Subject: Picking robots for our storage grid

We run an online grocery warehouse where totes stand in stacks under a grid of rails. We need a grid picking robot that drives on top of the grid, fetches one tote from the stack below it and carries it to another cell. We expect to take about 300 a year.

The grid is fixed. Its cells are 760 x 560 mm. Each rail has two tracks, centred 19 mm either side of the cell line, for wheels up to 30 mm wide. A robot may take up one cell only, as others pass on every side. It may stand 1.2 m above the rails, antennas included. The rails are rated for a robot of 170 kg plus its tote.

Totes are 650 x 450 x 360 mm and weigh up to 35 kg full. They have the 600 x 400 mm opening of ISO 3394, with a 15 mm deep rim. Stacks are 21 totes high. The top rim lies 100 mm below the running surface.

With a full tote the robot should reach 4 m/s at 2 m/s² along either axis, change axis within a second, and stop within 3 mm of a cell's centre. Totes should rise and fall at 1 m/s or more.

The supply is 48 V. Mean draw should not exceed 200 W, with four hours' work between charges. Our chargers lower two sprung shoes, 210 mm apart, onto the robot's top and give 25 A.

We need a category 1 stop (IEC 60204-1), by radio and by a button on the robot, within 5 m from full speed. Loss of power must never drop a tote. Our recovery crane lifts a loaded robot by one point at the centre of its top. The hall is dry, and nobody is on the grid while robots run.

## Design

## What the cell leaves

A tote with 5 mm of room a side needs a shaft of 660 x 460 mm. Half the difference to the cell is 50 mm. Keeping 2.5 mm to the cell line leaves 47.5 mm a side for wheels, motors and their lifting gear. Everything bulky goes above the tote.

Working loads:

- Robot 150 kg (estimate) plus tote 35 kg: 185 kg.
- Drive force: 185 x 2 + 2% rolling resistance (36 N) = 406 N.
- Hoisted: 35 kg plus a gripper of about 6 kg = 402 N.
- Hoist travel: 405 (gripper's home above the rail) + 100 + 20 x 360 = 7,705 mm. I provide 7,800.

## Main choices

| Question | Chosen | Weighed against | Why that loses |
|---|---|---|---|
| Where the tote rides | inside the body, hoist above | beside the body | takes a second cell |
| Wheel drive | motor inside each wheel | servos behind the wheels | even a 200 W servo is 105 mm long, in 47.5 mm |
| Axis change | four wheel carriers, a ball screw each | one motor and cams | its shafts must turn corners round an open shaft |
| Hoisting | steel tape, 0.08 mm | 2 mm belt | 8.5 m coils to 86 mm radius; the deck is 62 mm below the spool's axis |
| Grip | hooks inside the opening | arms outside the tote | only 5 mm a side |

## Eight wheels in 47 mm

Each 160 mm wheel is an outer-rotor motor. Its tread runs midway over the rail track, almost centred between two 6804 bearings, so the wheel load hardly tilts them.

Torque is 406 x 0.08 / 4 = 8.1 N m on each of four driven wheels. The motors give 5 N m continuously and 15 N m at peak, but the drives stop at 10 N m. With its mass centre at an estimated 0.49 m, the empty robot tips on the 380 mm wheelbase at 150 x 9.81 x 0.19 / 0.49 = 571 N, or 11.4 N m a wheel. Braking at 10 N m plus 29 N of rolling resistance is 529 N, too close for an estimate: the mass centre must be measured, and the drives' limit lowered if it lies higher. The motors' 500 rpm gives 4.2 m/s.

## Carriers that share four rods

Two wheels sit on each carrier, which moves 20 mm on rods at the robot's corners. A long and a short carrier share each rod. One round bush locates a carrier; the other three are slotted and float 1 mm each way, so the spacing of the rods cannot jam it.

The rods hang from the corner posts, so they are poor at resisting pitch. A 40 x 8 mm mast on each carrier therefore slides on a bronze block at height 440. Mast and round bush take the body's pitch as a couple.

A pair of lifts carries the robot, 185 x 9.81 / 2 = 907 N each. A 0.32 N m servo through 3:1 on a 5 mm lead gives 0.32 x 3 x 2π x 0.9 / 0.005 = 1,086 N. Its 0.6 N m brake has to hold 0.24 N m.

The short sides' panels end above the lifts' belts, so a folded guard covers each belt's front, top and both ends. A top only 20 mm deep would leave a 15 mm slot behind it, and open ends would let a finger reach the pulleys.

## Four tapes, one motor

One geared servo turns two spool shafts through 3:1 belts, so all four tapes pay out together and the gripper stays level.

- Torque: 402 N x 46.4 mm (full coil) = 18.7 N m, against 26 N m rated at the spools.
- Speed: 250 rpm on the core's 44 mm radius is 1.15 m/s, the slowest case.
- Tape: bending over the roller's 22 mm radius gives 190,000 x 0.04 / 22 = 345 MPa, and the load 100 N / 1.6 mm² = 63 MPa. The tape breaks at 1,700 MPa. Its fatigue life has yet to be tested, as the back pair bends one way on the spool and the other on the roller.
- Brake: spring-applied, 5 x 4 x 3 = 60 N m at the spools.

Acetal hoods and cradles stand 1.4 mm off the full coil, so a slack tape cannot climb out.

Tapered pins centre the gripper in the tote's opening. Four hooks then reach 12 mm under the rim. Their worm gearmotors hold without power.

## Power, stopping and cables

The 48 V, 30 Ah battery stands above the hoist. Two nickel-plated copper strips on the roof, 210 mm apart, meet the charger's shoes. A stop keeps the drives live for a 2 m/s² ramp, then opens two contactors after 3 s. If the 24 V supply fails, a brake resistor lies across the bus for the drives to ramp down into, which needs testing. It must absorb 0.5 x 185 x 4² = 1.5 kJ from driving and is rated for 15 kJ.

The drive boards stand 4 mm off the metal behind them. A gap filler that cures in place carries the bridges' heat across, at 1.9 K/W. A 4 mm pad would lie there unpressed, and a thicker one would bow the board, which two screws hold 91 mm apart.

Looms run down the frame with a slack loop to each carrier. A spring reel feeds the gripper's 4 mm cable over a sheave of 40 mm root radius.

## What each family is made of

| Pieces | Material | Process | What it asks of the shape |
|---|---|---|---|
| Carriers | A356 | sand cast, milled | 1 to 2° draft, 2.5 mm stock on the face; a short one milled from solid starts at about 19 kg |
| Deck, trays, roof, panels | 5052 | laser, fold | no tooling at 300 a year; corner reliefs |
| Frames, posts, housings, blocks | 6061 | laser, sawn or milled | holes from few sides |
| Wheel discs, rims, hubs | 6061 | turned | seat and pilot in one chucking |
| Treads | TPU | moulded on the rim | eight holes key it |
| Guide rods | 42CrMo4 | turned, hardened, ground, chromed | ground under size for the chrome |
| Axles, roller pins; masts, hooks | stainless 303; 304 | turned; laser-cut | |
| Spool and pinion shafts | hardened shaft steel | sawn, keyseats milled | one diameter throughout |
| Slide blocks, slotted bushes | phosphor bronze | milled, turned | |
| Drive covers, 3,600 a year | PC-ABS V0 | injection moulded | 2 mm walls, 1° draft, 3° where the plugs' notches shut off; two slides, as the lens hole's can't free the hood over the tread |
| Tape hoods and cradles; wear guides | acetal; HDPE | routed from sheet | flat profiles |

Motors, bearings, ball screws, belts, tapes, battery, computer, radio and safety relay are bought.

## Building and servicing it

Posts, frames and deck come first. The carriers' lugs and ears interleave, so all four stand together in a fixture while the frame's rods are lowered through them. The slide blocks are tightened with the wheels on a flat plate. Lifts, hoist, gripper, electronics, roof and panels follow. The pinion shaft's outer bearing stand goes on after both endless belts. The battery is unplugged, lifted over the front loom and slid out once the upper panel and one clamp are off.

## Check against the brief

| Target | Verdict |
|---|---|
| One 760 x 560 cell | met on true rails: 755 x 555 over the wheel plugs |
| Height 1.2 m | met: 1,076 mm at the whip antenna |
| 170 kg | to be tested: 150 kg estimated |
| Tracks and wheel width | met: 26 mm treads, centred 19 mm from the cell line |
| 35 kg, 21 totes | met: 18.7 of 26 N m; 7,800 mm of travel |
| 1 m/s hoisting | met at 48 V: 1.15 m/s at the slowest; to be tested on a nearly empty battery |
| 4 m/s, 2 m/s² | to be tested: 8.1 of 10 N m and 4.2 m/s suffice on paper, but torque near full speed, motor heating and grip are open (the lighter pair of an empty robot needs a friction of 165 / 349 = 0.47) |
| Axis change in 1 s | to be tested: 16 + 20 mm at 165 mm/s is 0.22 s, plus ramps |
| Within 3 mm | to be tested: the measuring wheels give 0.2 mm a line |
| 200 W mean, 4 h | to be tested: 1,440 Wh lasts 7.2 h at 200 W |
| 25 A charging | not shown yet: the 30 A fuse and AWG12 leads suit it, but the battery must be ordered for 25 A; then full in about 1.2 h plus taper |
| Category 1 stop, by radio and button | met: both act on one safety relay, which lets the drives ramp down in 2 s and cuts their power at 3 s |
| Stop in 5 m | to be tested: the ramp takes 4 m, which leaves 0.25 s to react |
| Tote held without power | missed from full speed, met only at rest (brake 60 N m against 18.7, self-locking hooks): the brake can load the 9 N m gearbox with 20 N m on the way down, and with more on the way up, as the tote flies on and drops back into slack tapes. Gearbox and belts must be rated for that jerk, which has still to be worked out and tested; the gearbox may get longer |
| One lifting point | met: M16 knob in the roof beam, 1,815 N x 456 / 4 on 2,500 mm³ = 83 MPa; long top rails, 907 N x 612 / 4 on 2,470 mm³ = 56 MPa; 6061-T6 yields at 276 MPa |

Still open:

- Robots pass with 5 mm between them, but with only 1 mm if both run 2 mm off the centre of 30 mm tracks, and less if they run askew. I have to ask the buyer how true the rails are; if their errors use up that gap, the sides must get slimmer.
- There is no parking brake. Both wheel sets down lock the robot over a cell; between cells the shorted motors only damp it, and 2% rolling resistance holds it on slopes up to 2%. The buyer must say how level the rails are; on steeper ones the wheels need a brake.
- A side draws about 20 A at the end of a run-up (1.9 kW / 2 / 48 V) through a 15 A fuse. The rms is 11 A, but this needs testing; if the fuse blows, it and its plugs and wires must be heavier.
- The wheels' drive boards shed their heat into the plates that carry the motors, so how warm their bridges get needs testing.

## What can still let a tote fall

If a hoist belt breaks, its two tapes run free and the tote tilts on the other two. Each spool shaft must get a second belt that can hold its tapes alone; room for the longer pinion shaft beside the cable reel has to be worked out.

The model that follows doesn't yet have the changes to the hoist's belts and gearbox. Both hold up its release.

design.py (build123d, millimetres) builds the pieces and their assembly, and ends with product, the parts list, where each made piece names the folder of its shop programs. Its other words: bodies: what moves as one, the first standing still; joins: how the copies of a body hold; joints: a tree, each at 0 in the pose drawn; stops: copies that meet at the end of a range; couples: gears, screws, belts and cables; rolls: how it runs on the floor; springs: their two ends; cables: drawn only; order: each copy with the way it comes from, and how far; show: about six seconds of the product at work; along: threaded on before the wire is fixed; digs: goes into the ground; yearly: how many are made in a year; spec: the ratings, loads, sizes and flows of such a product; drives: what moves each axis; tools: tool points with their payload; harnesses: wires and cables with their ends, holds and runs, cut to length. Part 1 of 5:

FILE: design.py
"""Single-cell grid storage robot: eight hub-motor wheels on four lifting carriers, a tape hoist and a tote gripper."""
import math
from collections import defaultdict

from build123d import *


# Each side has its own frame: u along it, h up from the rail, d outward from the cavity wall.
SIDES = {"front": (0, "long"), "back": (180, "long"), "right": (90, "short"), "left": (270, "short")}
TOTE_HALF, TOTE_MOUTH, TOTE_LEDGE = (325, 225), (300, 200), 15  # half sizes of the 360 high tote and of its ISO 3394 opening, 600 x 400; depth of its rim
CAVITY_X, CAVITY_Y = (half + 5 for half in TOTE_HALF)
WALL = {"long": CAVITY_Y, "short": CAVITY_X}
ROOF_Z, ROOF_T = 893, 2
UNDER_ROOF = ROOF_Z - ROOF_T
PITCH = {3: 0.5, 4: 0.7, 5: 0.8, 6: 1.0, 16: 2.0}  # ISO metric coarse
CLEAR = {3: 3.4, 4: 4.5, 5: 5.5, 6: 6.6, 16: 17}
SEAT_FIT, ROD_FIT, BUSH_FIT = 0.02, 0.03, 0.05  # interference of a bearing seat (N7), of a guide rod's (S7) and of a bronze bush in aluminium
TIE_HOLE, TIE_SPAN = 9, 18  # two holes leave a bridge for a cable tie

# Wheel module; z is d
WHEEL_R, RIM_R, BAND_R, DISC_R = 80, 69, 72.5, 67
WHEEL_U = {"long": 200, "short": 190}
TREAD_Z, WHEEL_FACE, DISC_SEAT, DISC_SCREW_Z = (18, 44), 47, 41, 43.5
TREAD_KEYS, TREAD_KEY_D, TREAD_KEY_DEEP = 8, 7, 3  # holes round the rim, which the tread fills
DISC_SCREWS = [(62 * math.cos(math.radians(a)), 62 * math.sin(math.radians(a))) for a in range(0, 360, 90)]
PLUG_AT = (25, 0)
WHEEL_TURN = (-56, -35)
PAD_D, MOTOR_PLATE_T, MOTOR_PLATE_HALF = 8, 5, 78
PLATE_D = PAD_D + MOTOR_PLATE_T
MOTOR_PLATE_SCREWS = [(u, h) for u in (-70, 70) for h in (-53, 60)]
STACK_Z, STATOR_BORE, STATOR_D, MAGNET_BORE, MAGNET_D = (19, 37), 62, 103, 104, 116
WHEEL_BEARING, WHEEL_BEARING_Z = (20, 32, 7), (21, 36)  # two 6804
HUB_FLOOR, BOSS_D, AXLE_TAIL, HUB_PIN_AT = 16.5, 39, 12, (23, 0)
AXLE_BORE, AXLE_KEY, AXLE_SOCKET = 6.1, 6, (1, 7)  # a hexagon key holds the axle while its nut is turned
PHASE_LEAD_U, ENCODER_LEAD_U = -42, -24.5

# Drive box; its origin is the middle of its back
BOX_L, BOX_H, BOX_DEEP, BOX_WALL, BOX_RISE = 144, 45, 33.5, 2, 106.5
BOARD_T, BOARD_GAP = 1.6, 4
DRIVE_BOARD = (-36, 68, -19, 19)
BOX_SCREWS = [(-25, 13), (62, -13)]
BOX_PORTS = {"aux": -14, "bus": 12, "power": 44}  # along the top wall
BOX_OUTLET_H, BOX_PHASE_H, BOX_ENCODER_H = 2, -10.5, 6
BOX_LIGHT_AT, BOX_LENS_AT, BOX_LENS_D, HOOD_HALF, HOOD_Z = (52, 7), (7, 24), 7, 37, (29, 31)
LENS_FIT, LENS_SEAT = 0.15, BOX_L / 2 - 0.3  # the lens is pressed in on its crush ribs, up to its head
GAP_PAD = (-14, 22, -17, -5)  # under the bridge

# Carriers
RAISED = {"long": 0, "short": 16}
STROKE = 20
CARRIER_HALF, CARRIER_H = {"long": 287, "short": 272}, (17, 224)
FIELD_D, RIB_D, WEB_D, CAST_STOCK, DRAFT = 12, 15, 6, 2.5, 2
END_RIB_D, MOUTH_RAMP = 16, (5, 30)  # the rib lies behind the tread; depth and angle of the tote's lead-in
LUG, EAR = (281, 325, 124, 189, 39), (239, 272, 41, 102, 40)  # u, u, h, h, depth
TOP_EAR_H = (231, 247)  # a short carrier's second ear takes the body's pitch close to the post
ROD_X, ROD_Y, ROD_D, ROD_Z, ROD_SEAT = 306, 255.5, 12, 29, 40
ROD_TOP_D, ROD_STEP_Z = 16, 224
ROD_PLAY = 0.05  # ground this much under size below the post: with its chrome the rod is f7 for ISO 2795 bushes
ROD_GROOVE_R, ROD_GROOVE_W, ROD_SCREW_Z = 7, 8, 22  # a set screw in the post bears in a groove of the rod
BUSH, TOP_BUSH = (ROD_D, 18, 16), (ROD_TOP_D, 22, 16)  # ISO 2795 sizes
BUSH_PLAY, BUSH_FLOAT = 0.08, 1  # one round bush locates a carrier; its other three are slotted, and float this far each way along it
PEG, PEG_REACH, PEG_IN = (3, 8), 2, {ROD_D: 1.5, ROD_TOP_D: 4.5}  # a pin in each slotted bush's notch keeps the slot along the carrier
COLLAR_T, COLLAR_SINK, COLLAR_SEAT, COLLAR_SCREWS = 4, 2.5, 15, [(-9, -9), (9, 9)]  # on top of each lug and under each ear
ROOT_BLEND = 6
# A mast on each carrier runs on a block high on the frame: it takes the body's pitch off the rods
MAST_U, MAST_W, MAST_T, MAST_H = {"long": -265, "short": -250}, 40, 8, (226, 471)
MAST_FOOT, MAST_SCREWS, MAST_DOWELS = (-20, 42, 247), [(1, 236), (20, 236)], [(-13, 236), (35, 236)]  # the foot: u, u, top
MAST_DOWEL_SLOT, MAST_PILOT = (7, 5.02), 4.5  # the first dowel locates the mast; the second, in a slot, only clocks it
SLIDE_BLOCK, SLIDE_H, SLIDE_SCREWS, SLIDE_PLAY = (16, 30, 13), 440, [(0, -8), (0, 8)], 0.06
PIVOT_H, PIVOT_FLOOR, PIVOT_BLOCK = 193, 10.5, (-26, 60, 176, 208)
PIVOT_T, PIVOT_SCREWS = 5, [(-13, 0), (13, 0)]
PIVOT_LAND, WEB_HOLE = (-17, 55, 2), (15, 102)  # a flat across a long carrier's boss, above and below the block: u, u, depth
LINK_PIN, LINK_WASHER = (12, 26), (14, 6.4, 1.6)  # the pin is pressed through the casting and the pivot block
CLIP_REACH = 14
CLIPS = [(-112, 217, 90), (-70, 159, 65), (11, 122, 75), (92, 212, -35), (171, 217, 90)]  # screw u, h; way to the loop
LASER_IN, LASER_H, LASER_SCREW = 107, 30, 20  # inboard of the right wheel

# Measuring wheel; its origin is the arm's pivot
ODOMETER_SIDES = ("front", "left")
ODOMETER_IN, ODOMETER_H, ODOMETER_R = 181, 44, 200 / math.tau  # 200 mm a turn
ODOMETER_AXLE = (-62, ODOMETER_R - ODOMETER_H)
ODOMETER_SCREWS = [(28, -13), (47, -13)]
ARM_D, ARM_SWING, ARM_STOP = (14.5, 23.5), (-4.5, 1.5), (-24.5, -5)
DOWEL_SEAT = 3.98  # the arm's stop pin is pressed into the carrier
SPRING_AT, SPRING_ANGLE, SPRING_L, SPRING_D, SPRING_WIRE = (10, 13), 28, 25, 12, 1.2
RECEIVER_AT, RECEIVER_SCREWS = (-26, 23), [(19, 18), (19, 44)]

# Frame
POST_Z, POST_X, POST_W = TOP_EAR_H[1] + STROKE + 3, (-16, 24), 35  # a carrier meets its rubber stops before its ears meet the posts
FRAME_T, FRAME_HALF, FRAME_H = 8, {"long": CAVITY_X, "short": 264.5}, (250, 296, 540)
FRAME_SCREW_H = {"long": (330, 430, 520), "short": (318, 412, 520)}
FRAME_DOWEL, FRAME_DOWEL_H = (5, 16), {"long": (355, 455), "short": (385, 500)}
POST_U = {"long": ROD_X, "short": ROD_Y}
FRAME_TIES = {"top": (0, 485, 90), "right": (150, 472, 0), "left": (-150, 472, 0), "side": (-212, 395, 90), "loop": (-165, 316, 0)}
DECK_Z, DECK_T, DECK_LIP, PAN_GAP, PAN_HOLE = 500, 4, 40, 1.5, 8  # deck and tray stand clear of the frame, on ledges
DECK_TOP = DECK_Z + DECK_T
LEDGE, LEDGE_SCREW_U, LEDGE_REACH = (40, 15, 40), 10, 28
DECK_LEDGE_U, TRAY_LEDGE_U = {"long": 200, "short": 185}, ROD_X + sum(POST_X) / 2
TRAY_TOP = 644
TRAY_Z = TRAY_TOP - DECK_T
RAIL_H, RAIL_T, BEAM_W, BEAM_H = 40, 10, 40, 25
RAIL_SCREW_H = {"long": (861, 881), "short": (871,)}
BEAM_SCREW_X, ROOF_SCREW_Y = (-11, 11), (-225, -75, 75, 225)
GUIDE_U, GUIDE_H, GUIDE_T, GUIDE_SCREW, GUIDE_RAMP = 280, 398, 2.5, 70, 2
LIFT_COVER, LIFT_COVER_AT, LIFT_COVER_SCREWS = (155, 190), (27.5, 374), [(u, h) for u in (-50, 50) for h in (-83, 83)]

# Wheel lift; its origin is the foot of the housing on the screw's axis
LIFT_D, LIFT_H, HOUSING_T, MOTOR_SEAT_Z = 20.5, 393, 22, (16, 28)
HOUSING_FRONT, GUARD_SCREW_U = 22.4, (-26, 24)  # the housing keeps the panel, or the guard, off the belt
LINK_T, LINK_W, LINK_TOP, NUT_SCREW_U = 10, 30, 315, 19
LIFT_BEARING, LIFT_LEAD, SCREW_THREAD_L = (12, 28, 8), 5, 85
HOUSING_SCREW_U, HOUSING_EAR_T = (-68, -54, 109, 123), 12
LIFT_BELT = dict(pitch=3, teeth=75, width=9, small=14, large=42, centres=69.2, back=0.8, land=0.38, depth=1.15, root=1.1)  # HTD 3M
LIFT_PULLEY_Z, LIFT_MOTOR_L = 30, 105
LOCK_THREAD_Z = HOUSING_T - 1.5  # the thread runs on into the upper bearing, so the nut reaches its ring
LIFT_STOP, LIFT_STOP_U = (40, FRAME_T, 5), 33
LIFT_MOTOR_SCREWS = [(-16.3, 16.3), (16.3, -16.3)]  # 46 mm bolt circle of a 40 mm servo flange
LIFT_BOX_AT, END_SENSOR_AT = (177, 342), (37.5, 278)  # the sensor stands 1.5 off the link's shoulder
SHIELD_AT, SHIELD_BLOCK, SHIELD_H = (247, 416), (12, 35, 23), 50  # over the lift box's plugs on the open sides; its outer upper corner
SHIELD_BLOCK_SCREWS, SHIELD_SCREWS = [(-6, -16), (-6, -29)], [(-6, 6), (-6, 18)]  # u, h; h, d
SENSOR, SENSOR_SCREWS = (20, 34, 16), [(0, -11), (0, 11)]

# Hoist
HOIST_Z, TAPE_X, TAPE_Y, TAPE_W, HOIST_DROP = 566, 260, 204, 20, 7800  # from home to the rail, through it, and past twenty totes
HOIST_BELT = dict(pitch=5, teeth=95, width=25, small=24, large=72, centres=110.9, back=1.17, land=0.57, depth=1.94, root=1.8)  # HTD 5M
SHAFT_Y, SHAFT_D, SHAFT_HALF = HOIST_BELT["centres"], 25, 290
KEY_L, KEYS = 20, {15: (5, 5, 3, 2.3), 20: (6, 6, 3.5, 2.8), 25: (8, 7, 4, 3.3)}  # DIN 6885 A by the shaft: width, height, depth in shaft and in hub
HOIST_BEARING, BLOCK_T, BLOCK_FACE = (SHAFT_D, 47, 12), 16, 245
BLOCK_SCREW_Y = (-18, 50)
CORE_R, COIL_R, FLANGE_R, SPOOL_HUB, SPOOL_HUB_R = 44, 46.4, 53, 28, 24  # two and a half turns of tape stay on at full depth
ROLLER_R, ROLLER_RIM_R, ROLLER_Z, ROLLER_HALF = 22, 24.5, 530, 13.7
ROLLER_BUSH, ROLLER_BUSH_FLANGE, STOP_WASHER = (16, 18, 12), (24, 1), (20, 6.4, 2)
ROLLER_Y, SPOOL_NOSE = TAPE_Y - ROLLER_R, BLOCK_FACE - TAPE_X
ROLLER_AT = (ROLLER_Y - SHAFT_Y, ROLLER_Z - HOIST_Z)  # from the spool's axis, outward and up
SHROUD_GAP, HOOD_SCREWS, CRADLE_SCREWS = 1.4, [(56, 26), (80, 2)], [(-33, -53), (33, -53)]  # hood and cradle dip between the flanges and shut a slack tape in
MOUNT_X, MOUNT_T, MOUNT_HALF, MOUNT_SCREW_Y = -24, 12, 50, (-22, 22)
CHEEK_T, CHEEK_L, CHEEK_SCREW_H, CHEEK_SCREW_X = 10, 278, (15, 80), (-40, -150, -260)  # gussets from the mount back along the deck
GEARBOX_SHAFT, COUPLING, COUPLING_X, COUPLING_SCREW_Z = (20, 40), (42, 65), MOUNT_X + 8, (20, 50)
PINION_D, PINION_SPAN, PINION_BEARING = 15, (17, 139), (15, 32, 9)
STAND_X, STAND_SCREW_Y = 127, (-20, 20)
GEARBOX_SCREWS = [(a * 31.8, b * 31.8) for a in (-1, 1) for b in (-1, 1)]  # 80 mm flange: 70 pilot, 90 bolt circle
PULLEY_X, PULLEY_HUB_L = {"front": 50, "back": 88}, 8
REEL_X, REEL_SCREWS = 215, [(0, -28), (0, 28)]
REEL_CABLE_D, REEL_OUTLET_RISE = 4, 12
SHEAVE_R, SHEAVE_SINK, SHEAVE_SCREWS = 42, 8, [(0, -20), (0, 20)]  # leads the reel's cable down over the gripper's middle, on a root radius of ten diameters
CABLE_SLOPE = (SHEAVE_R - SHEAVE_SINK - REEL_OUTLET_RISE) / (REEL_X - SHEAVE_R)
HOME_SENSOR_AT = (282, 0)  # the sensor looks at bare tray
BUFFER, BUFFER_STUD, BUFFER_Y = (25, 40), (6, 18), 92  # they meet latch blocks and hooks 7 above home, and have 19 of stroke

# Gripper
GRIPPER_Z, GRIPPER_T, GRIPPER_HALF, GRIPPER_LIP = 405, 3, TOTE_HALF, 28
GRIPPER_TOP = GRIPPER_Z + GRIPPER_T
GUIDE_PIN_R = 12
GUIDE_PIN_AT = [half - GUIDE_PIN_R - 1 for half in TOTE_MOUTH]  # in the corners of the tote's opening
LATCH_X, LATCH_RISE, LATCH_SWING, LATCH_SHAFT, LATCH_SPAN = TOTE_MOUTH[0] + 3, 30, 20, 16, (-135, 112)
LATCH_OUT, HOOK_NOSE, HOOK_PLAY = 15, 9, 2  # outboard of the shaft: blocks and motor; the nose, which reaches 12 under the rim; its play there
HOOK_Y, HOOK_T, LATCH_BLOCK_Y, LATCH_BLOCK_T, LATCH_MOTOR_Y = 100, 8, 88, 15, 140
LATCH_BLOCK_SCREWS, LATCH_FOOT_SCREWS = (-29, -15), [(-35, -22), (-13, -22)]  # every head under the tray lies inside the tote's opening: bare tray meets the rim
ANGLE_T = 4
ANGLE_SECTION = [(y - LATCH_RISE, ANGLE_T - z) for y, z in ((0, 0), (50, 0), (50, ANGLE_T), (ANGLE_T, ANGLE_T), (ANGLE_T, 40), (0, 40))]
LATCH_MOTOR_SCREWS = [(x, y) for x in (-31, 9) for y in (-15, 15)]
ANCHOR, ANCHOR_SCREW_X = (40, 25, 50), (-9, 9)
CLAMP, CLAMP_H, CLAMP_SCREWS, CLAMP_PIN_AT = (44, 24, 8), 38, [(-13.5, 0), (13.5, 0)], (0, 6)  # two M6 at 6.5 kN grip 3.9 kN, more than breaks the tape
GRIPPER_BOARD, GRIPPER_BOARD_AT, TOTE_SENSOR_AT = (90, 60), (0, -60), (0, -207)  # the sensor looks down on the tote's rim
LATCH_SENSOR_AT, GRIP_SCREWS = (LATCH_X - 21, 115.5), [(0, -16), (0, 16)]  # the sensor stands 1.5 off a hook's flank, midway between open and shut
GRIPPER_SOCKETS = {  # JST series, place of pin 1, nets
    "supply": ("XH", (31, -11), ["+24V", "GND", "CANH", "CANL"]), "seated": ("PH", (4, -24), ["+24V", "GND", "SEATED"]),
    "right motor": ("XH", (35, 14), ["R_M1", "R_M2"]), "right sensor": ("PH", (33, 3), ["+24V", "GND", "R_OPEN", "R_SHUT"]),
    "left motor": ("XH", (-38, -14), ["L_M1", "L_M2"]), "left sensor": ("PH", (-39, -3), ["+24V", "GND", "L_OPEN", "L_SHUT"])}
GRIPPER_TIES = {"right": (145, 25, 60), "left": (-120, -48, 0), "seated": (0, -135, 90)}

# Electronics tray
BATTERY, BATTERY_LEDGE, BATTERY_SOCKET = (300, 175, 190), (10, 20), (-160, -60, 150)  # the mouth of its SB50 socket
BATTERY_SCREWS = [(-70, 118), (70, 118)]
BATTERY_STOP_X, BATTERY_STOP_SCREWS = BATTERY[0] / 2 + 5.3, [(0, -30), (0, 30)]
STANDOFF_H, BOARD_INSET = 12, 5
POWER_BOARD, POWER_BOARD_AT = (96, 170), (-212, 0)
POWER_STUDS, POWER_LINK, FUSE_POSTS = {"+48V": (28, 64), "GND": (28, -68), "+ARMED": (13, 74)}, (0, 78), [(2, -50), (2, 15), (2, 44)]
BRAKE_SOCKETS = {"resistor": ((26, 26), ["DUMP", "+48V"]), "contact": ((26, 44), ["GND", "DUMP"])}
THERMAL_SOCKET = ((-2, 68), ["THERMAL", "COOL"])
OUTLET_X, OUTLET_Y = -36, {"front": -66, "left": -33, "back": 0, "right": 30, "hoist": 58}
CONTROL_BOARD, CONTROL_BOARD_AT = (100, 120), (235, -40)
CAN = ["CANH", "CANL", "+24V_LOGIC"]  # the only return is the power feed's, so no thin wire lies beside it
BUSES = {"front": "X", "left": "Y", "back": "X", "right": "Y", "hoist": "HOIST"}  # each is one line, terminated at its two ends; the gripper has a fourth
LINK, STOP_CHANNELS = ["PRECHARGE", "DUMP_SENSE", *THERMAL_SOCKET[1]], ["TEST_A", "STOP_A", "TEST_B", "STOP_B"]
CONTROL_SOCKETS = {  # JST series, place of pin 1, nets
    "supply": ("VH", (-33, 46), ["+24V", "GND"]), "link": ("PH", (-42, 30), LINK + [f"{bus}_{net}" for bus in BUSES.values() for net in CAN[:2]] + CAN[2:]),
    "contactors": ("XH", (-21, 51), ["SAFE_A", "COIL", "LOOP_OUT", "LOOP_MID", "COOL", "BRAKE_COIL", "LOOP_MID", "LOOP_IN"]),
    "battery": ("PH", (-42, -28), ["HOIST_CANH", "HOIST_CANL", "GND", "CHARGER"]),
    "reel": ("XH", (4, 51), ["STOP_FUSED", "GND", "GRIPPER_CANH", "GRIPPER_CANL"]), "home": ("PH", (20, 51), ["+24V_AUX", "GND", "HOME"]),
    "radio": ("XH", (38, 36), ["+24V", "GND"]), "back fan": ("PH", (39, 22), ["+24V_AUX", "FAN"]), "front fan": ("PH", (30, -50), ["+24V_AUX", "FAN"]),
    "lamp": ("PH", (36, -8), ["+24V_AUX", "LAMP", "RESET", "GND"]),
    "stop": ("XH", (-42.5, -12), [None, *STOP_CHANNELS]),  # the only five-way socket: no other lead fits it
    "computer": ("XH", (-30, -50), ["+24V", "GND", "HOIST_CANH", "HOIST_CANL"]),
    "safety": ("XH", (17, 5), ["+24V", "GND", *STOP_CHANNELS, "LOOP_OUT", "LOOP_IN", "RUN", "SAFE_A", "SAFE_B"])}
UNITS = {  # size, place and turn, half the span of the two screws in its feet
    "Computer": ((80, 120, 56), (205, -166, 0), 47), "Radio": ((100, 60, 30), (125, 192, 0), 57), "Converter": ((74, 56, 32), (-110, 195, 0), 44),
    "Fuse holder": ((70, 26, 24), (-215, -185, 0), 42), "Charge fuse holder": ((70, 26, 24), (312, -30, 90), 42),
    "Contactor": ((46, 46, 58), (-235, 185, 0), 30), "Brake contactor": ((60, 46, 58), (-298, 85, 90), 37),
    "Brake resistor": ((150, 60, 30), (-296, -110, 90), 82)}
SAFETY_RELAY, SAFETY_SPAN = (100, 36, 60), 57  # inside the right top rail
FANS, FAN_SCREWS = [(290, -168), (275, 168)], [(-25, -25), (25, 25)]
GROMMETS = [(-185, 112), (215, 65)]
TRAY_TIES = {"front": [(-150, -145, 0), (0, -195, 90)], "back": [(-130, 152, 0), (0, 195, 90)], "left": [(-298, 0, 0)],
             "right": [(-105, 135, 0), (95, 135, 0), (292, 90, 0)], "control": [(-180, 160, 0), (45, 152, 0), (178, 60, 90)]}

# Panels and roof fittings
PANEL_T, BAND_T, PANEL_TOP, BAND_H = 1.5, 0.8, 890.5, 733
PANEL_D = {"long": 43, "short": 36}
PANEL_HALF, PANEL_LIP, SEAM_H, SEAM = 335, 9, 439, 2
LIP_H, SCREW_SLOT, BAND_NOTCH = (549, 784), 8, 13
SKIRT_H, TAB_H, TAB_HALF, SIDE_PANEL_H = 247, 234, 112, 476
PANEL_SCREW_H, PANEL_SCREW_U = 879, {"long": 273, "short": 200}
POST_SCREW, SPACER_SCREW, STRAP_H = (324, 490), (235, 501), 28
STUD_AT, STUD_RIVETS, RETAINER_T = (236, 293), [(u, h) for u in (-10, 10) for h in (-16, 16)], 5
CHARGE_Y, CHARGE_W, CHARGE_H, NOTCH_FLOOR = 105, 70, 36, 8
CHARGE_PROFILE = [(-225, 0), (252, 0), (252, 29), (126, 29), (108, CHARGE_H), (-108, CHARGE_H), (-225, 17)]
CHARGE_SCREWS = [(x, y) for x in (-140, 0, 140) for y in (-28, 28)]
STRIP, STRIP_SCREWS = (200, 30, 5), [(-70, 0), (70, 0)]
NUT_H, LUG_T = 4.7, 0.9  # an M5 nut and a cable lug
KNOB_H, KNOB_D, KNOB_NECK, KNOB_WAIST, KNOB_STUD = 112, 24, 17, (67, 96), 24
HANDLE_AT, HANDLE_SPAN, HANDLE_H, HANDLE_D, HANDLE_R = (-172, -252), 96, 30, 10, 15
PADDLES = [(-295, -200, 0), (295, 200, 80)]  # x, y, turn
WHIP_AT, LAMP_AT, ISOLATOR_AT, STOP_AT, RESET_AT = (-295, 200), (226, 0), (-192, -28), (-168, 34), (314, -150)
ISOLATOR_D, ISOLATOR_SCREWS = 36, [(x, y) for x in (-16.5, 16.5) for y in (-16.5, 16.5)]  # four screws take its switching torque
HATCH, HATCH_AT, HATCH_SCREWS = (168, 60), (52, -194), [(x, y) for x in (-78, 78) for y in (-22, 22)]


# ---------------------------------------------------------------- features
CUT = Mode.SUBTRACT
ON_BASE = (Align.CENTER, Align.CENTER, Align.MIN)
CENTRE = [(0, 0)]
CORNERS = [(1, 1), (-1, 1), (-1, -1), (1, -1)]


def both(u, h):
    return [(-u, h), (u, h)]


def shifted(points, x, y, angle=0):
    c, s = math.cos(math.radians(angle)), math.sin(math.radians(angle))
    return [(x + a * c - b * s, y + a * s + b * c) for a, b in points]


def board_holes(size):
    return [(a * (size[0] / 2 - BOARD_INSET), b * (size[1] / 2 - BOARD_INSET)) for a, b in CORNERS] + (FUSE_POSTS if size == POWER_BOARD else [])


def prism(points, z0, z1, r=0, mode=Mode.ADD, plane=Plane.XY, taper=0):
    """A polygon with corners of radius r, extruded from z0 to z1."""
    with BuildSketch(plane.offset(z0)) as outline:
        Polygon(*points, align=None)
        if r:
            fillet(outline.vertices(), r)
    return extrude(outline.sketch, amount=abs(z1 - z0), dir=plane.z_dir * math.copysign(1, z1 - z0), taper=taper, mode=mode)


def slab(x0, x1, y0, y1, z0, z1, r=0, mode=Mode.ADD):
    (x0, x1), (y0, y1) = sorted((x0, x1)), sorted((y0, y1))
    prism([(x0, y0), (x1, y0), (x1, y1), (x0, y1)], z0, z1, r, mode)


def block(length, width, z0, z1, r=0, mode=Mode.ADD, at=(0, 0)):
    slab(at[0] - length / 2, at[0] + length / 2, at[1] - width / 2, at[1] + width / 2, z0, z1, r, mode)


def drafted(x0, x1, y0, y1, z0, z1, r, mode=Mode.ADD, draft=DRAFT, edge=0):
    """A rounded pad or pocket that narrows from z0 to z1, its far edge rounded."""
    lean = abs(z1 - z0) * math.tan(math.radians(draft))
    with BuildPart(mode=Mode.PRIVATE) as pad:
        for z, less in ((z0, 0), (z1, lean)):
            with BuildSketch(Plane(((x0 + x1) / 2, (y0 + y1) / 2, z))):
                RectangleRounded(abs(x1 - x0) - 2 * less, abs(y1 - y0) - 2 * less, r - less)
        loft(ruled=True)
        if edge:
            fillet(pad.edges().group_by(Axis.Z)[-(z1 > z0)], edge)
    add(pad.part, mode=mode)


def rounds(d, z0, z1, points=CENTRE, mode=Mode.ADD):
    with Locations(*[(x, y, min(z0, z1)) for x, y in points]):
        Cylinder(d / 2, abs(z1 - z0), align=ON_BASE, mode=mode)


def holes(d, points=CENTRE, z0=-100, z1=100):
    rounds(d, z0, z1, points, CUT)


def hexagon(flats, z0, z1, mode=Mode.ADD):
    with BuildSketch(Plane.XY.offset(z0)) as outline:
        RegularPolygon(flats / 2, 6, major_radius=False)
    extrude(outline.sketch, amount=z1 - z0, mode=mode)


def drilled(d, mouths, way, depth):
    with Locations(*[Plane(mouth, z_dir=way) for mouth in mouths]):
        Cylinder(d / 2, depth, align=ON_BASE, mode=CUT)


def tapped(size, mouths, way, depth):
    """Blind threads; the core hole runs on for three pitches."""
    drilled(size, mouths, way, depth)
    drilled(size - PITCH[size], mouths, way, depth + 3 * PITCH[size])


def countersunk(size, points, z, out=1):
    """Holes for ISO 10642 heads, which lie flush at z."""
    with Locations(*[Plane((x, y, z), z_dir=(0, 0, out)) for x, y in points]):
        CounterSinkHole(CLEAR[size] / 2, 1.12 * size, depth=20, counter_sink_angle=90)


def slots(d, length, points):
    """Screw slots that run from each point along y."""
    with BuildSketch(Plane.XY.offset(-1)) as outline:
        with Locations(*shifted(points, 0, length / 2)):
            SlotCenterToCenter(abs(length), d, rotation=90)
    extrude(outline.sketch, amount=5, mode=CUT)


def keyseats(d, places):
    with BuildSketch(Plane.YZ.offset(d / 2)) as outline:
        with Locations(*[(0, z) for z in places]):
            SlotOverall(KEY_L, KEYS[d][0], rotation=90)
    extrude(outline.sketch, amount=-KEYS[d][2], mode=CUT)


def keyway(d, z0, z1):
    slab(0, d / 2 + KEYS[d][3], -KEYS[d][0] / 2, KEYS[d][0] / 2, z0, z1, mode=CUT)


def key_top(d):
    return d / 2 - KEYS[d][2] + KEYS[d][1]


def tie_bridges(ties):
    holes(TIE_HOLE, [p for x, y, angle in ties for p in shifted([(0, -TIE_SPAN / 2), (0, TIE_SPAN / 2)], x, y, angle)])


def turned(profile, mode=Mode.ADD):
    """Revolves (r, z) corners about z; a third number chamfers that corner."""
    points = []
    for k, (r, z, *broken) in enumerate(profile):
        here = Vector(r, z)
        beside = [Vector(*profile[j % len(profile)][:2]) for j in (k - 1, k + 1)]
        points += [here + (other - here).normalized() * broken[0] for other in beside] if broken else [here]
    with BuildSketch(Plane.XZ) as section:
        Polygon(*points, align=None)
    revolve(section.sketch, Axis.Z, mode=mode)


def folded(line, t, r, z0, z1, plane=Plane.XY):
    """Sheet bent at right angles, inside radius r; the metal lies left of the line."""
    line = [Vector(*p) for p in line]
    ways = [(b - a).normalized() for a, b in zip(line, line[1:])]
    left = [Vector(-w.Y, w.X) * t for w in ways]
    other = [line[0] + left[0], *[p + a + b for p, a, b in zip(line[1:], left, left[1:])], line[-1] + left[-1]]
    with BuildSketch(plane.offset(z0)) as section:
        Polygon(*line, *other[::-1], align=None)
        for k in range(1, len(line) - 1):
            radii = (r + t, r) if ways[k - 1].cross(ways[k]).Z > 0 else (r, r + t)
            for corner, radius in zip((line[k], other[k]), radii):
                fillet(section.vertices().sort_by_distance(corner)[0], radius)
    extrude(section.sketch, amount=z1 - z0, dir=plane.z_dir)


def flange(turn, edge, y0, y1, height, t):
    """Bends a flange up (or down, if negative) from a sheet on z = 0, at x = edge once turned, with reliefs at its ends."""
    r = t if t < 3 else 1.25 * t
    root, relief = edge - r - 2 * t, max(t, 2)
    prism(shifted([(root, y0 - relief), (edge + 1, y0 - relief), (edge + 1, y1 + relief), (root, y1 + relief)], 0, 0, turn), 0, t, mode=CUT)
    line = [(root, 0), (edge, 0), (edge, height)] if height > 0 else [(edge, t + height), (edge, t), (root, t)]
    folded(line, t, r, -y1, -y0, Plane(Rot(0, 0, turn) * Plane.XZ.location))


def pan(half_x, half_y, height, t, short_x, short_y):
    """A sheet with four flanges, which end short of its corners."""
    block(2 * half_x, 2 * half_y, 0, t, 2)
    for turn in (0, 180):
        flange(turn, half_x, short_y - half_y, half_y - short_y, height, t)
        flange(turn + 90, half_y, short_x - half_x, half_x - short_x, height, t)


# ---------------------------------------------------------------- wheel module
def make_motor_plate():
    with BuildPart() as plate:
        slab(-MOTOR_PLATE_HALF, MOTOR_PLATE_HALF, -62, BOX_RISE + BOX_H / 2, PAD_D, PLATE_D, 9)
        holes(AXLE_TAIL)
        holes(4, [HUB_PIN_AT])
        holes(CLEAR[6], MOTOR_PLATE_SCREWS)
        holes(3, shifted(BOX_SCREWS, 0, BOX_RISE))
        # way for the motor's leads into the drive box
        prism([(-49, -9), (-18, -9), (-18, 22), (-42, 76), (-42, 114), (-68, 114), (-68, 80), (-49, 30)], PAD_D, PLATE_D, 4, CUT)
    return plate.part


def make_stator_hub():
    seat = STATOR_BORE / 2 - 0.03  # room for the bond line
    with BuildPart() as hub:
        turned([(AXLE_TAIL / 2, PLATE_D), (33, PLATE_D, 0.5), (33, STACK_Z[0]), (seat, STACK_Z[0]), (seat, STACK_Z[1], 0.8),
                (27.5, STACK_Z[1], 0.5), (27.5, HUB_FLOOR), (AXLE_TAIL / 2, HUB_FLOOR)])
        holes(4, [HUB_PIN_AT], PLATE_D, HUB_FLOOR)
        holes(5.5, [(ENCODER_LEAD_U, 0)], PLATE_D, HUB_FLOOR)
    return hub.part


def make_axle():
    seat, (rear, front), width = WHEEL_BEARING[0] / 2 - 0.005, WHEEL_BEARING_Z, WHEEL_BEARING[2]  # g6 seats: the standing rings slide on
    tail, bore = AXLE_TAIL / 2, AXLE_BORE / 2  # M12 x 1 at its end
    with BuildPart() as axle:
        turned([(bore, AXLE_SOCKET[0]), (tail, AXLE_SOCKET[0], 0.7), (tail, 10), (tail - 0.015, 10), (tail - 0.015, HUB_FLOOR), (seat, HUB_FLOOR, 0.5),
                (seat, rear + width), (11.5, rear + width), (11.5, front), (seat, front), (seat, front + width, 0.5), (bore, front + width)])
        hexagon(AXLE_KEY, *AXLE_SOCKET, CUT)
    return axle.part


def make_bearing_spacer():
    """Between the outer rings: it carries the force that presses the leading one home."""
    outside, low, high = WHEEL_BEARING[1] / 2 - 0.1, WHEEL_BEARING_Z[0] + WHEEL_BEARING[2], WHEEL_BEARING_Z[1]
    with BuildPart() as spacer:
        turned([(14, low), (outside, low), (outside, high, 0.3), (14, high)])
    return spacer.part


def make_wheel_disc():
    bore, floor, clip = (WHEEL_BEARING[1] - SEAT_FIT) / 2, WHEEL_BEARING_Z[1] + WHEEL_BEARING[2], WHEEL_BEARING_Z[0]
    with BuildPart() as disc:
        turned([(0, floor + 1), (13.5, floor + 1), (13.5, floor), (bore, floor),
                (bore, clip), (16.85, clip), (16.85, clip - 1.3), (bore, clip - 1.3),  # DIN 472 groove
                (bore, 17.5, 0.5), (BOSS_D / 2, 17.5, 0.5), (BOSS_D / 2, DISC_SEAT), (DISC_R - 0.03, DISC_SEAT, 0.5),
                (DISC_R - 0.03, 44.5), (57, WHEEL_FACE), (0, WHEEL_FACE)])
        holes(CLEAR[4], DISC_SCREWS)
        holes(8.2, DISC_SCREWS, DISC_SCREW_Z)
        holes(8.2, [PLUG_AT])
    return disc.part


def rim_outline():
    """The rim's face under the tread, with the band that holds it sideways."""
    low, high = TREAD_Z
    return [(RIM_R, low + 2.5), (BAND_R, low + 2.5), (BAND_R, high - 2.5), (RIM_R, high - 2.5), (RIM_R, high)]


def tread_key_ways():
    return [Vector(1, 0, 0).rotate(Axis.Z, (k + 0.5) * 360 / TREAD_KEYS) for k in range(TREAD_KEYS)]


def tread_keys(mode):
    with Locations(*[Plane(way * (BAND_R - TREAD_KEY_DEEP) + Vector(0, 0, sum(TREAD_Z) / 2), z_dir=way) for way in tread_key_ways()]):
        Cylinder(TREAD_KEY_D / 2, TREAD_KEY_DEEP + 1, align=ON_BASE, mode=mode)


def make_wheel_rim():
    seat = MAGNET_D / 2 + 0.03
    with BuildPart() as rim:
        turned([(55, 15), (RIM_R, 15, 0.5), *rim_outline(), (DISC_R, TREAD_Z[1], 0.4), (DISC_R, DISC_SEAT), (seat, DISC_SEAT, 0.5), (seat, STACK_Z[0]), (55, STACK_Z[0])])
        tapped(4, [(x, y, DISC_SEAT) for x, y in DISC_SCREWS], (0, 0, -1), 9)
        tread_keys(CUT)
    return rim.part


def make_tread():
    low, high = TREAD_Z
    with BuildPart() as tread:
        turned([(RIM_R, low), (WHEEL_R - 0.3, low, 1.5), (WHEEL_R, (low + high) / 2), (WHEEL_R - 0.3, high, 1.5), *rim_outline()[::-1]])
        tread_keys(Mode.ADD)
    return tread.part


def box_outside():
    with BuildPart() as skin:
        drafted(-BOX_L / 2, BOX_L / 2, -BOX_H / 2, BOX_H / 2, 0, BOX_DEEP, 4.5, draft=1, edge=2.5)
        block(BOX_L - 8, 1, BOX_DEEP - 0.5, BOX_DEEP, mode=CUT)
        block(1, BOX_H - 8, BOX_DEEP - 0.5, BOX_DEEP, mode=CUT, at=(46, 0))
        with Locations(*[(x, y, BOARD_GAP + BOARD_T + BOX_WALL) for x, y in BOX_SCREWS]):
            Cone(3, 3.3, BOX_DEEP - BOX_WALL, align=ON_BASE, mode=CUT)
        holes(CLEAR[3], BOX_SCREWS, BOARD_GAP + BOARD_T)
        holes(3, [BOX_LIGHT_AT], BOX_DEEP - BOX_WALL)
        with BuildSketch(Plane.XY.offset(HOOD_Z[0])):  # a hood closes the gap over the tread
            Polygon((-HOOD_HALF, 1 - BOX_H / 2), (6 - HOOD_HALF, -5.5 - BOX_H / 2), (HOOD_HALF - 6, -5.5 - BOX_H / 2), (HOOD_HALF, 1 - BOX_H / 2), align=None)
            with Locations((0, -BOX_RISE)):
                Circle(WHEEL_R + 3, mode=CUT)
        extrude(amount=HOOD_Z[1] - HOOD_Z[0])
    return skin.part


def box_inside():
    """The room under the cover and the notches for its plugs."""
    x, y, port = BOX_L / 2 - BOX_WALL, BOX_H / 2 - BOX_WALL, 16.5
    with BuildPart() as room:
        drafted(-x, x, -y, y, 0, BOX_DEEP - BOX_WALL, 2.5, draft=1, edge=1)
        with Locations(*[(u, h, BOARD_GAP + BOARD_T) for u, h in BOX_SCREWS]):
            Cone(4.2, 4.7, BOX_DEEP, align=ON_BASE, mode=CUT)
        for u in BOX_PORTS.values():
            drafted(u - 8.5, u + 8.5, y - 2, y + 5, 0, port, 1, draft=3)
        drafted(x - 2, x + 5, BOX_OUTLET_H - 7, BOX_OUTLET_H + 7, 0, port, 1, draft=3)
        drafted(-x - 5, -x + 2, BOX_PHASE_H - 5, BOX_ENCODER_H + 6, 0, port, 1, draft=3)
    return room.part


def make_drive_cover():
    outside, inside = box_outside(), box_inside()
    with BuildPart() as cover:
        add(outside)
        add(inside, mode=CUT)
        drilled(BOX_LENS_D, [(BOX_L / 2, *BOX_LENS_AT)], (-1, 0, 0), 2 * BOX_WALL)
    return cover.part


def make_drive_board():
    with BuildPart() as board:
        slab(*DRIVE_BOARD, 0, BOARD_T)
        holes(3.2, BOX_SCREWS)
    return board.part


def plain_board(size):
    with BuildPart() as board:
        block(*size, 0, BOARD_T)
        holes(3.2, board_holes(size))
    return board.part


def make_power_board():
    return plain_board(POWER_BOARD)


def make_control_board():
    return plain_board(CONTROL_BOARD)


def make_gripper_board():
    return plain_board(GRIPPER_BOARD)


# ---------------------------------------------------------------- carriers
def rod_seat(kind):
    """Where the guide rod passes a carrier: u, d, and the lug's lower and upper face."""
    return (ROD_X, ROD_Y - CAVITY_Y, *LUG[2:4]) if kind == "long" else (ROD_Y, ROD_X - CAVITY_X, *EAR[2:4])


def bush_seats(kind):
    """A rod's two bushes, the upper one first: sizes, the height of the seat's mouth, and the way out of it."""
    _, _, low, high = rod_seat(kind)
    return [(BUSH, high - COLLAR_SINK, 1), (BUSH, low, -1)] if kind == "long" else [(TOP_BUSH, TOP_EAR_H[1], 1), (BUSH, high, 1)]


def slotted_seats(kind):
    """All but the upper one on the left rod, each with its side."""
    return [(s, *seat) for s in (-1, 1) for seat in bush_seats(kind)][1:]


def peg_tips(kind):
    u, d, _, _ = rod_seat(kind)
    return [(s * u, mouth - out * (length - PEG_IN[bore]), d - outside / 2 + PEG_REACH) for s, (bore, outside, length), mouth, out in slotted_seats(kind)]


def lug_blend(u, h, across, up):
    """Fills the corner at u, h between a long carrier's end and its lug."""
    r, sunk = ROOT_BLEND, ROOT_BLEND - 0.3
    with BuildPart() as blend:
        drafted(u - across * 4, u + across * r, h - up * 4, h + up * r, 0, FIELD_D - 1, 1)
        with Locations((u + across * sunk, h + up * sunk)):
            Cone(r, r + 0.4, FIELD_D - 1, align=ON_BASE, mode=CUT)
    return blend.part


def ear_blend(s):
    """Fills the corner between a short carrier's back and the top of its ear."""
    r, sunk, top = ROOT_BLEND, ROOT_BLEND - 0.3, EAR[3]
    with BuildPart() as blend:
        drafted(s * (EAR[0] + 2), s * (EAR[1] - 2), top - 8, top + r, 0, -r, 1)
        with Locations((0, top + sunk, -sunk)):
            Cylinder(r, 2 * EAR[1], rotation=(0, 90, 0), mode=CUT)
    return blend.part


def carrier_casting(kind):
    half, wheel, top = CARRIER_HALF[kind], WHEEL_U[kind], FIELD_D + CAST_STOCK
    laser, mast = wheel - LASER_IN, MAST_U[kind]
    blends = [lug_blend(s * half, h, s, up) for s in (-1, 1) for h, up in zip(LUG[2:4], (-1, 1))] if kind == "long" else [ear_blend(s) for s in (-1, 1)]
    with BuildPart() as casting:
        drafted(-half, half, *CARRIER_H, 0, top, 5)
        drafted(mast + MAST_FOOT[0], mast + MAST_FOOT[1], CARRIER_H[1] - 10, MAST_FOOT[2], 0, top, 4)
        add(blends)
        drafted(-38, 72, 164, CARRIER_H[1] - 2, top - 1, RIB_D, 10)
        for s in (-1, 1):
            if kind == "long":
                drafted(s * (wheel + MOTOR_PLATE_HALF - 2), s * (half - 1), CARRIER_H[0] + 2, CARRIER_H[1] - 2, top - 1, END_RIB_D, 3)
                drafted(s * LUG[0], s * LUG[1], *LUG[2:4], 0, LUG[4], 6, draft=1.5, edge=3)
            else:
                drafted(s * EAR[0], s * EAR[1], *EAR[2:4], 0, -EAR[4], 6, draft=1.5, edge=3)
                drafted(s * EAR[0], s * EAR[1], CARRIER_H[1] - 12, TOP_EAR_H[1], 0, PAD_D - 0.5, 4)
                drafted(s * EAR[0], s * EAR[1], *TOP_EAR_H, 0, -EAR[4], 4, draft=1, edge=2)
            with Locations((s * wheel, WHEEL_R)):
                Cone(38, 38.6, top, align=ON_BASE, mode=CUT)
        for pocket in ((-104, -46, 172, 208), (-104, -46, 126, 148), (-36, 70, 134, 156), (laser - 16, laser + 16, 48, 134), (78, 106, 144, 200),
                       (ODOMETER_IN - wheel + 8, laser - 22, 78, 113)):
            drafted(*pocket, top, WEB_D, 7, CUT, edge=3)
    return casting.part


def carrier(kind):
    wheel, mast, raw = WHEEL_U[kind], MAST_U[kind], carrier_casting(kind)
    u, d, low, high = rod_seat(kind)
    reach = wheel + MOTOR_PLATE_HALF + 1 if kind == "long" else CARRIER_HALF[kind] + 1
    pivot, foot, (ramp, slope) = (ODOMETER_IN - wheel, ODOMETER_H), CARRIER_H[0], MOUTH_RAMP
    with BuildPart() as body:
        add(raw)
        with BuildSketch(Plane.XY.offset(FIELD_D)):
            Rectangle(2 * reach, 500)
            with Locations((17, 202)):
                RectangleRounded(108, 74, 9, mode=CUT)
        extrude(amount=20, mode=CUT)
        for s in (-1, 1):  # seats of the motor plates
            slab(s * (wheel - MOTOR_PLATE_HALF - 1), s * reach, -10, WHEEL_R + BOX_RISE + BOX_H / 2 + 1, PAD_D, 30, 9, CUT)
            holes(6, shifted(MOTOR_PLATE_SCREWS, s * wheel, WHEEL_R), -1)
            if kind == "long":
                slab(s * (CARRIER_HALF[kind] + 1), s * (LUG[1] + 10), high - COLLAR_SINK, high + 20, FIELD_D, LUG[4] + 1, 4.5, CUT)
                drilled(BUSH[1], [(s * u, low, d)], (0, 1, 0), high - low)
                tapped(3, [(s * (u + x), high - COLLAR_SINK, d - y) for x, y in COLLAR_SCREWS], (0, -1, 0), 7)
            else:
                slab(s * EAR[0], s * EAR[1], low - 1, low + COLLAR_SINK, -EAR[4] - 1, d + COLLAR_SEAT, mode=CUT)
                tapped(3, [(s * (u + x), low + COLLAR_SINK, d + y) for x, y in COLLAR_SCREWS], (0, 1, 0), 7)
                drilled(BUSH[1] - 0.5, [(s * u, low, d)], (0, 1, 0), high - low)
                drilled(BUSH[1], [(s * u, high, d)], (0, -1, 0), BUSH[2])
                drilled(TOP_BUSH[1], [(s * u, TOP_EAR_H[0], d)], (0, 1, 0), TOP_EAR_H[1] - TOP_EAR_H[0])
        prism([(foot, 0), (foot + ramp / math.tan(math.radians(slope)), 0), (foot, ramp)], -CAVITY_X, CAVITY_X, mode=CUT, plane=Plane.YZ)
        drilled(PEG[0] - SEAT_FIT, peg_tips(kind), (0, 0, -1), 30)
        slab(mast - MAST_W, mast + 2 * MAST_W, CARRIER_H[1] - 1.5, MAST_FOOT[2] + 20, FIELD_D, 30, 9, CUT)
        tapped(6, [(*p, FIELD_D) for p in shifted(MAST_SCREWS, mast, 0)], (0, 0, -1), 14)
        for size, depth in ((FRAME_DOWEL[0] - SEAT_FIT, 8.5), (FRAME_DOWEL[0] - 0.3, 9)):
            holes(size, shifted(MAST_DOWELS, mast, 0), FIELD_D - depth)
        slab(*PIVOT_BLOCK, PIVOT_FLOOR, 30, 4.5, CUT)
        if kind == "long":
            slab(*PIVOT_LAND[:2], PIVOT_H - 40, PIVOT_H + 40, RIB_D - PIVOT_LAND[2], 30, mode=CUT)
        holes(3.3, [WEB_HOLE])
        holes(LINK_PIN[0] - ROD_FIT, [(0, PIVOT_H)])
        holes(5, [pivot] + shifted(PIVOT_SCREWS, 0, PIVOT_H))
        holes(DOWEL_SEAT, shifted([ARM_STOP], *pivot))
        holes(4, [clip[:2] for clip in CLIPS] + shifted(both(LASER_SCREW, 0), wheel - LASER_IN, LASER_H)
              + shifted(ODOMETER_SCREWS + shifted(RECEIVER_SCREWS, *RECEIVER_AT), *pivot))
    return body.part


def make_long_carrier():
    return carrier("long")


def make_short_carrier():
    return carrier("short")

def slotted_bush(bore, outside, length):
    """Greased; z = 0 is the end that goes in first, and x lies along the carrier."""
    r = (outside + BUSH_FIT) / 2
    with BuildPart() as bush:
        turned([(0, 0), (r, 0, 0.5), (r, length), (0, length)])
        with BuildSketch():
            SlotCenterToCenter(2 * BUSH_FLOAT, bore + BUSH_PLAY)
        extrude(amount=length, mode=CUT)
        block(PEG[0] + 0.1, 2 * outside, 0, PEG_IN[bore] + PEG[0] / 2 + 0.2, mode=CUT)
    return bush.part


def make_floating_rod_bush():
    return slotted_bush(*BUSH)


def make_floating_top_bush():
    return slotted_bush(*TOP_BUSH)


def make_rod_collar():
    with BuildPart() as collar:
        with BuildSketch() as outline:
            Circle(11)
            SlotCenterPoint((0, 0), COLLAR_SCREWS[1], 8)
            fillet([corner for corner in outline.vertices() if abs(Vector(corner).length - 11) < 0.01 and abs(corner.Y) > 1], 4)
        extrude(amount=COLLAR_T)
        holes(ROD_D + 2 * BUSH_FLOAT + 0.5)
        holes(CLEAR[3], COLLAR_SCREWS)
    return collar.part


def mast_plate(stock=0):
    """With stock: as cut and drilled, before its slots are milled."""
    half, (foot, top), (left, right, shoulder), (width, length, _) = MAST_W / 2, MAST_H, MAST_FOOT, SLIDE_BLOCK
    with BuildPart() as mast:
        prism([(left, foot), (right, foot), (right, shoulder), (half, shoulder + 15), (half, top), (-half, top)], 0, MAST_T, 4)
        block(width - 2 * stock, length + STROKE + 14 - 2 * stock, 0, MAST_T, 4.5, CUT, at=(0, SLIDE_H - STROKE / 2))
        holes(FRAME_DOWEL[0], MAST_DOWELS[:1])
        holes(MAST_PILOT, MAST_DOWELS[1:])
        countersunk(6, MAST_SCREWS, MAST_T)
    return mast.part


def make_mast():
    with BuildPart() as mast:
        add(mast_plate())
        with BuildSketch(), Locations(MAST_DOWELS[1]):
            SlotOverall(*MAST_DOWEL_SLOT)
        extrude(amount=MAST_T, mode=CUT)
    return mast.part


def make_slide_block():
    """Greased; it is screwed tight while the carrier's wheels stand on a flat plate."""
    width, length, height = SLIDE_BLOCK
    with BuildPart() as slide:
        block(width - SLIDE_PLAY, length, 0, height, 2)
        holes(CLEAR[6], SLIDE_SCREWS)
    return slide.part


def make_pivot_block():
    u0, u1, h0, h1 = PIVOT_BLOCK
    with BuildPart() as pad:
        slab(u0 + 0.3, u1 - 0.3, h0 + 0.3 - PIVOT_H, h1 - 0.3 - PIVOT_H, 0, PIVOT_T, 4.5)
        holes(LINK_PIN[0])
        countersunk(5, PIVOT_SCREWS, PIVOT_T)
    return pad.part


def make_lift_link():
    top, half = LINK_TOP - PIVOT_H, LINK_W / 2
    with BuildPart() as link:
        with BuildSketch() as outline:
            Polygon((-half, 0), (half, 0), (half, 60), (26, 75), (26, top), (-26, top), (-26, 75), (-half, 60), align=None)
            fillet(outline.vertices().filter_by_position(Axis.Y, 50, 80), 10)
            Circle(half)
            with Locations((0, top)):  # room for the end of the ball screw
                RectangleRounded(22, 76, 9, mode=CUT)
        extrude(amount=LINK_T)
        holes(LINK_PIN[0] + 0.03)
        tapped(5, [(u, h, LINK_T / 2) for u, h in both(NUT_SCREW_U, top)], (0, -1, 0), 12)
    return link.part


# ---------------------------------------------------------------- measuring wheel
def spring_line(*points):
    return shifted(points, *SPRING_AT, SPRING_ANGLE)


SPRING_WAY = Vector(1, 0, 0).rotate(Axis.Z, SPRING_ANGLE)
SPRING_ENDS = [(*p, sum(ARM_D) / 2) for p in spring_line((0, 0), (SPRING_L, 0))]


def make_odometer_bracket():
    seat = spring_line((SPRING_L + 14, -8), (SPRING_L + 14, 8), (SPRING_L, 8), (SPRING_L, -14))
    with BuildPart() as bracket:
        with BuildSketch(Plane.XY.offset(FIELD_D)) as base:
            Polygon((-36, -22), (55, -22), (55, 10), *seat, (8, 1), (4, 10), (-36, 10), align=None)
            fillet(base.vertices(), 3.2)
        extrude(amount=ARM_D[1] - FIELD_D)
        prism([(-50, -30), (70, -30), (70, 0), *spring_line((SPRING_L, -28), (SPRING_L, 30)), (-50, 40)], ARM_D[0] - 0.5, 30, mode=CUT)
        holes(6.1)
        holes(4.03, [ARM_STOP])
        holes(CLEAR[4], ODOMETER_SCREWS)
        tapped(5, SPRING_ENDS[1:], SPRING_WAY, 8)
    return bracket.part


def make_odometer_arm():
    x, y = ODOMETER_AXLE
    with BuildPart() as arm:
        with BuildSketch(Plane.XY.offset(ARM_D[0])) as outline:
            Polygon((x - 15, y - 15), (x + 12, y - 15), (12, -9), *spring_line((0, -9), (0, 8)), (-6, 11), (x - 15, y + 15), align=None)
            fillet(outline.vertices().filter_by_position(Axis.X, -100, 0), 12)
        extrude(amount=ARM_D[1] - ARM_D[0])
        holes(6.03)
        holes(6.6, shifted([ARM_STOP], 0, 0, -sum(ARM_SWING) / 2))
        holes(20, [ODOMETER_AXLE])
        drilled(3, [(x - 15, y, sum(ARM_D) / 2)], (1, 0, 0), 6)
        tapped(5, SPRING_ENDS[:1], -SPRING_WAY, 7.5)
    return arm.part


def make_measuring_wheel():
    with BuildPart() as wheel:
        turned([(3, 30), (9, 30, 0.5), (9, 36), (ODOMETER_R, 36, 0.5), (ODOMETER_R, 44, 0.5), (7, 44), (7, 45, 0.4), (3, 45)])
        drilled(3, [(9, 0, 33)], (-1, 0, 0), 9)
    return wheel.part


def make_odometer_spring():
    with BuildPart() as spring:
        rounds(SPRING_D, 0, SPRING_L)
        holes(SPRING_D - 2 * SPRING_WIRE)
    return spring.part


# ---------------------------------------------------------------- frame
def rod_body(stock=0):
    """With stock: as turned, before it is hardened and ground."""
    low, high, seat = (d / 2 + stock for d in (ROD_D - ROD_PLAY, ROD_TOP_D - ROD_PLAY, ROD_TOP_D))
    step, end = ROD_STEP_Z - POST_Z, ROD_Z - POST_Z
    groove = ROD_SCREW_Z - ROD_GROOVE_W / 2, ROD_SCREW_Z + ROD_GROOVE_W / 2
    with BuildPart() as rod:
        turned([(0, end), (low, end, 0.8 + stock), (low, step - 4), (high, step), (high, -1), (seat, 0), (seat, groove[0]),
                *[(ROD_GROOVE_R, z) for z in groove], (seat, groove[1]), (seat, ROD_SEAT, 0.8 + stock), (0, ROD_SEAT)])
    return rod.part


def make_guide_rod():
    return rod_body()


def ledge_screws(u, top):
    return [p for at in both(u, top - LEDGE[1] / 2) for p in shifted(both(LEDGE_SCREW_U, 0), *at)]


def make_ledge():
    """Its origin is the middle of its upper edge on the wall."""
    length, thick, depth = LEDGE
    with BuildPart() as ledge:
        slab(-length / 2, length / 2, -thick, 0, -depth, 0)
        tapped(5, [(u, h, 0) for u, h in both(LEDGE_SCREW_U, -thick / 2)], (0, 0, -1), 17)
        drilled(6, [(0, 0, -LEDGE_REACH)], (0, -1, 0), thick)
    return ledge.part


def make_right_post():
    inner, outer, dowel = -POST_W / 2, POST_X[1], FRAME_DOWEL[0] - SEAT_FIT
    with BuildPart() as post:
        slab(*POST_X, inner, -inner, 0, UNDER_ROOF - POST_Z)
        holes(ROD_TOP_D - ROD_FIT, CENTRE, 0, ROD_SEAT)
        holes(ROD_TOP_D - 0.5, CENTRE, 0, ROD_SEAT + 0.5)
        drilled(6, [(0, 0, ROD_SCREW_Z)], (0, 1, 0), POST_W / 2)
        for kind, face, way in (("long", (0, inner), (0, 1, 0)), ("short", (outer, 0), (-1, 0, 0))):
            tapped(6, [(*face, h - POST_Z) for h in FRAME_SCREW_H[kind] + RAIL_SCREW_H[kind]], way, 14)
            for d, depth in ((dowel, 9), (FRAME_DOWEL[0] - 0.3, 9.5)):
                drilled(d, [(*face, h - POST_Z) for h in FRAME_DOWEL_H[kind]], way, depth)
        tapped(4, [(POST_SCREW[0] - ROD_X, -inner, POST_SCREW[1] - POST_Z)], (0, -1, 0), 10)
        with Locations(*[Plane((u - ROD_X, -inner, h - POST_Z), z_dir=(0, 1, 0)) for u, h in ledge_screws(TRAY_LEDGE_U, TRAY_Z) if u > 0]):
            CounterSinkHole(CLEAR[5] / 2, 1.12 * 5, depth=POST_W, counter_sink_angle=90)
    return post.part


def mirrored(part):
    with BuildPart() as other:
        mirror(part, Plane.YZ)
    return other.part


def make_left_post():
    return mirrored(make_right_post())


def frame_dowels(kind):
    return [p for h in FRAME_DOWEL_H[kind] for p in both(POST_U[kind], h)]
